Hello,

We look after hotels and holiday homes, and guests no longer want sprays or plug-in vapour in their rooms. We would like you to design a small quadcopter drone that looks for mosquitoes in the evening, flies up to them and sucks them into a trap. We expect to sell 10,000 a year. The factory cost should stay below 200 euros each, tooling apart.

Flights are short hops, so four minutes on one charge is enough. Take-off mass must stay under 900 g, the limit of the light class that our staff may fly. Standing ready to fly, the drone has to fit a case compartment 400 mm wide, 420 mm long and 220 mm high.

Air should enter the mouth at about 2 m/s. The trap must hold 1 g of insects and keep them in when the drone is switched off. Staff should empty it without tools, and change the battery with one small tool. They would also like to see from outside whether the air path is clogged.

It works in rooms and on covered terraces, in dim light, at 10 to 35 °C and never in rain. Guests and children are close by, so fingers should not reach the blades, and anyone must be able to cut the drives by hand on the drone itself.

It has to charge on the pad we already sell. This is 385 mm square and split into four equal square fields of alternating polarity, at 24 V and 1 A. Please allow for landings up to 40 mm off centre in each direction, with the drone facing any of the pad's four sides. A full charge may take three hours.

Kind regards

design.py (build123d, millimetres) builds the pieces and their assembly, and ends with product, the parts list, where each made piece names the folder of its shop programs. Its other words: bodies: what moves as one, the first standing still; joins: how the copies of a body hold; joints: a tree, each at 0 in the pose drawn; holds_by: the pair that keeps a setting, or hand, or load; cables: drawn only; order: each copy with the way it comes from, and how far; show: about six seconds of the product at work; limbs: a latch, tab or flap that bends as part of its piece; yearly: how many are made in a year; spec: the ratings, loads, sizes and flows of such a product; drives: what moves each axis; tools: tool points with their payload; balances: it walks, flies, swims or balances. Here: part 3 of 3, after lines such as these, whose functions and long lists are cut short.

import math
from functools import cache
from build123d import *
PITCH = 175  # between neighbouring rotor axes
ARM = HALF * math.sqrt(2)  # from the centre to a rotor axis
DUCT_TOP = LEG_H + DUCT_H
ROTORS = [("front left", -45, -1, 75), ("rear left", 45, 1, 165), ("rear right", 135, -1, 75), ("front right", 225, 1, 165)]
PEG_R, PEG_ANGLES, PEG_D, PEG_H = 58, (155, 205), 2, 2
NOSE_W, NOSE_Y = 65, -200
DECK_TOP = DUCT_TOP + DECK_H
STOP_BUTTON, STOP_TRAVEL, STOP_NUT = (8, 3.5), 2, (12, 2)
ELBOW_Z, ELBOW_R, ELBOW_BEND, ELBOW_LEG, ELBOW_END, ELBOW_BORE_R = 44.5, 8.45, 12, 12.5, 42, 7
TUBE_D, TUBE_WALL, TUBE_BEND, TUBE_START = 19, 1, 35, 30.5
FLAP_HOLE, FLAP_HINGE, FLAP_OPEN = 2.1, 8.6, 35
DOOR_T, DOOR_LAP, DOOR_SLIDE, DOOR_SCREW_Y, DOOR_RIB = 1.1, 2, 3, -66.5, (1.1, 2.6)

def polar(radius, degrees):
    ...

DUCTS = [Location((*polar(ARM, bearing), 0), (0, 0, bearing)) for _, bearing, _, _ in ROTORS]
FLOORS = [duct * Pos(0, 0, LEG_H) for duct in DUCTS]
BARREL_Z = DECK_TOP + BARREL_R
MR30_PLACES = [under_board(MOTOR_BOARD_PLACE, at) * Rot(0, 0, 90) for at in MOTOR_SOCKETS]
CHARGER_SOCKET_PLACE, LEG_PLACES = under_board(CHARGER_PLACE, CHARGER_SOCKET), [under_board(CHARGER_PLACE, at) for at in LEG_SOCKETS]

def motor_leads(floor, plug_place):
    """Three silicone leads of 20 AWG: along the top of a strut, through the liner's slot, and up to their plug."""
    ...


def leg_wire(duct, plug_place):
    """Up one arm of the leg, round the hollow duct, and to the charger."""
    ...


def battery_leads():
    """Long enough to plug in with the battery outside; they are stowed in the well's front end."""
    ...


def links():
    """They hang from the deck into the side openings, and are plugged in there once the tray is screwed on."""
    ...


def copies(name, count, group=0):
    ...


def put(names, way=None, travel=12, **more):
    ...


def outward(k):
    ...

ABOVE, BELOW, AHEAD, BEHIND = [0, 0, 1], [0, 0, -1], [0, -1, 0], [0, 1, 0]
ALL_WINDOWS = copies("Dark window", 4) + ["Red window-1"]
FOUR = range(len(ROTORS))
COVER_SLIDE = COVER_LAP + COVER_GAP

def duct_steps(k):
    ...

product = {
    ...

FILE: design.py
    # Rails:
    #   PACK, 13.2 to 16.8 V, 17 A in hover and 55 A at most: battery, two 14 AWG leads, XT60, two 30 A fuses side by side, main switch.
    #   VBAT, behind the main switch of two P-channel transistors: all that flies. The stop button opens their gate circuit, which cuts
    #     the drives and, off the pad, all controllers. So does a comparator when the pack has been under 13.2 V for some seconds, until it is charged to 14.8 V.
    #     While the rotors turn, a bridge's controller lowers that limit to 10.2 V, and the flight controller lands the craft at 14 V.
    #   Four bridge supplies, each from VBAT by a 20 A fuse and a 1 milliohm shunt. The bridge's controller holds 18 A, and trips at 25.
    #   12 V, 0.04 A: regulator on the motor board, for its gate drivers.
    #   3.3 V, 0.15 A: converter on the motor board, for its four controllers.
    #   3.3 V, 0.8 A: converter on the flight board, fed with VBAT by a 1 A fuse and the eight-way lead; controller, radio, sensors and lamps.
    #     On the pad a second diode feeds it with 24 V, so that the controller runs the charge with the main switch open or the pack flat.
    #   24 V, 0.8 A: charging pad, leg contacts, one wire up each leg, rectifier on the charger board. The flight current never passes them.
    #     The pad is a product of its own: 385 square, four fields of alternate pole, 24 V 1 A; each foot has 100 mm of room on its field.
    #   16.8 V, 0.8 A: blocking diode, charger, 2 A fuse, balance lead. The cell monitor reads the pack's thermistor on the sixth way,
    #     and enables the charger at the flight controller's command.
    # Motors: each by three leads and an MR30 plug from its own bridge, which also brakes it and senses its back-EMF.
    # Throttle: eight-way lead from the flight board. When its signal stops, the bridges switch off.
    # Stop button: two wires to the motor board. With its plug out, the craft is off.
    # Flow sensor: four-way lead. Cell monitor, USB and the pad's 24 V: seven-way lead.
    "cables": [*[lead for k in FOUR for lead in motor_leads(FLOORS[k], MR30_PLACES[k])],
               *[leg_wire(DUCTS[k], LEG_PLACES[k]) for k in FOUR], *battery_leads(), *links()],
    # Plugs come on their leads. Those of the flight board go in on the bench, the others straight up through the side openings and the well.
    # The tubes are slid on dry, find their angle on the ducts' collars, and are then bonded with a thin cement.
    "order": [
        *[step for k in FOUR for step in duct_steps(k)],
        {"group": "sensors", "steps": [put("Sensor board-1"), put(copies("Camera", 2), AHEAD)]},
        {"group": "bar", "steps": [put("Sensor bar-1"), put(ALL_WINDOWS, path=[[0, 4, 0], [0, 0, 15]]), put("@sensors", ABOVE, 15)]},
        {"group": "manifold", "steps": [put("Rear housing-1"), put("Barrel collar-1", AHEAD), *[put(f"Suction tube-{k + 1}", outward(k), 20) for k in FOUR]]},
        {"group": "flight", "steps": [put("Flight board-1"), put(["Throttle plug-1", "Charger plug-1", "Flow plug-1"], ABOVE), put(copies("Grommet", 4), BELOW),
                                      put(copies("Grommet sleeve", 4), BELOW)]},
        {"group": "power", "steps": [put("Motor board-1"), put(["Upright throttle plug-1", "Stop plug-1", "Battery socket-1", *copies("Motor socket", 4)], BELOW)]},
        {"group": "charger", "steps": [put("Charger board-1"), put(["Upright charger plug-1", "Balance socket-1", *copies("Leg plug", 4)], BELOW)]},
        {"group": "tray", "steps": [
            put("Belly tray-1"), put("Door insert-1", BELOW),
            put("@power", ABOVE, 25), put(copies("Motor board screw", 4), ABOVE), put("@charger", ABOVE), put(copies("Charger screw", 2), ABOVE)]},
        {"group": "flow", "steps": [put("Flow sensor-1"), put("Flow plug-2", ABOVE)]},
        {"group": "cover", "steps": [put("Side cover-1"), put("@flow", ABOVE), put(copies("Flow sensor screw", 2), ABOVE)]},
        {"group": "cone", "steps": [put("Trap cone-1"), put("Trap flap-1", BEHIND), put("Flap screw-1", BEHIND)]},
        {"group": "trap", "steps": [put("Trap basket-1"), put("Trap gasket-1", BEHIND, 90), put("Trap mesh-1", BEHIND, 70), put("@cone", AHEAD, 30)]},
        {"group": "pack", "steps": [put("Battery-1"), put("Battery pad-1", ABOVE), put("Battery pad-2", BEHIND)]},
        put("Deck-1"), put(["Stop switch-1", "Stop button-1"], ABOVE, 20), put("Stop switch nut-1", BELOW, 20),
        put("@flight", BELOW), put(copies("Flight board screw", 4), BELOW, 15), put("@bar", BELOW, 20), put(copies("Bar screw", 2), BELOW, 20),
        *[step for k in FOUR for step in (put(f"@duct {k + 1}", path=[[0, 0, -PEG_H - 1], [60 * v for v in outward(k)]]), put(copies("Deck screw", 3, k), ABOVE))],
        put("@manifold", ABOVE, 20), put(copies("Housing screw", 4), BELOW, 75),
        put("@tray", BELOW, 55), put(copies("Tray screw with thread lock", 4), BELOW), put(copies("Motor plug", 4), BELOW, 45),
        put("@cover", path=[[COVER_SLIDE, 0, 0], [0, 0, -20]]), put("Side cover-2", path=[[-COVER_SLIDE, 0, 0], [0, 0, -20]]),
        put(copies("Cover screw with thread lock", 4), BELOW),
        put("@trap", AHEAD, 100), put("Barrel-1", AHEAD, 30),
        put(["Battery plug-1", "Balance plug-1"], BELOW, 45), put("@pack", BELOW, 40),
        put("Battery door-1", path=[[0, -DOOR_SLIDE, 0], [0, 0, -10]]), put("Door screw with thread lock-1", BELOW),
    ],
    "show": [{"move": {"stop button": STOP_TRAVEL}, "seconds": 0.3},
             {"move": {"trap flap": FLAP_OPEN, **{f"{name} rotor": sense * 720 for name, _, sense, _ in ROTORS}}, "seconds": 1.5},
             {"light": True, "seconds": 0.3},
             {"move": {f"{name} rotor": sense * 5400 for name, _, sense, _ in ROTORS}, "seconds": 4.2, "steady": True}],
    "spec": {"size": [2 * PITCH, PITCH - NOSE_Y, DECK_TOP + ELBOW_Z + TUBE_D / 2],
             "grams": 806,
             "volts": 14.8, "watts": 250, "run_hours": 0.07,
             # About 2.3 litres a second, 2 m/s at the muzzle; flap and mesh take 80 Pa of the 250 that the rotors draw
             "flows": [{"of": "air", "bar": 0.0025, "in": [0, NOSE_Y + 2, BARREL_Z], "out": [*polar(ARM, bearing), DUCT_TOP - 4], "open": {"trap flap": FLAP_OPEN}, "bore": 1}
                       for _, bearing, _, _ in ROTORS]},
}
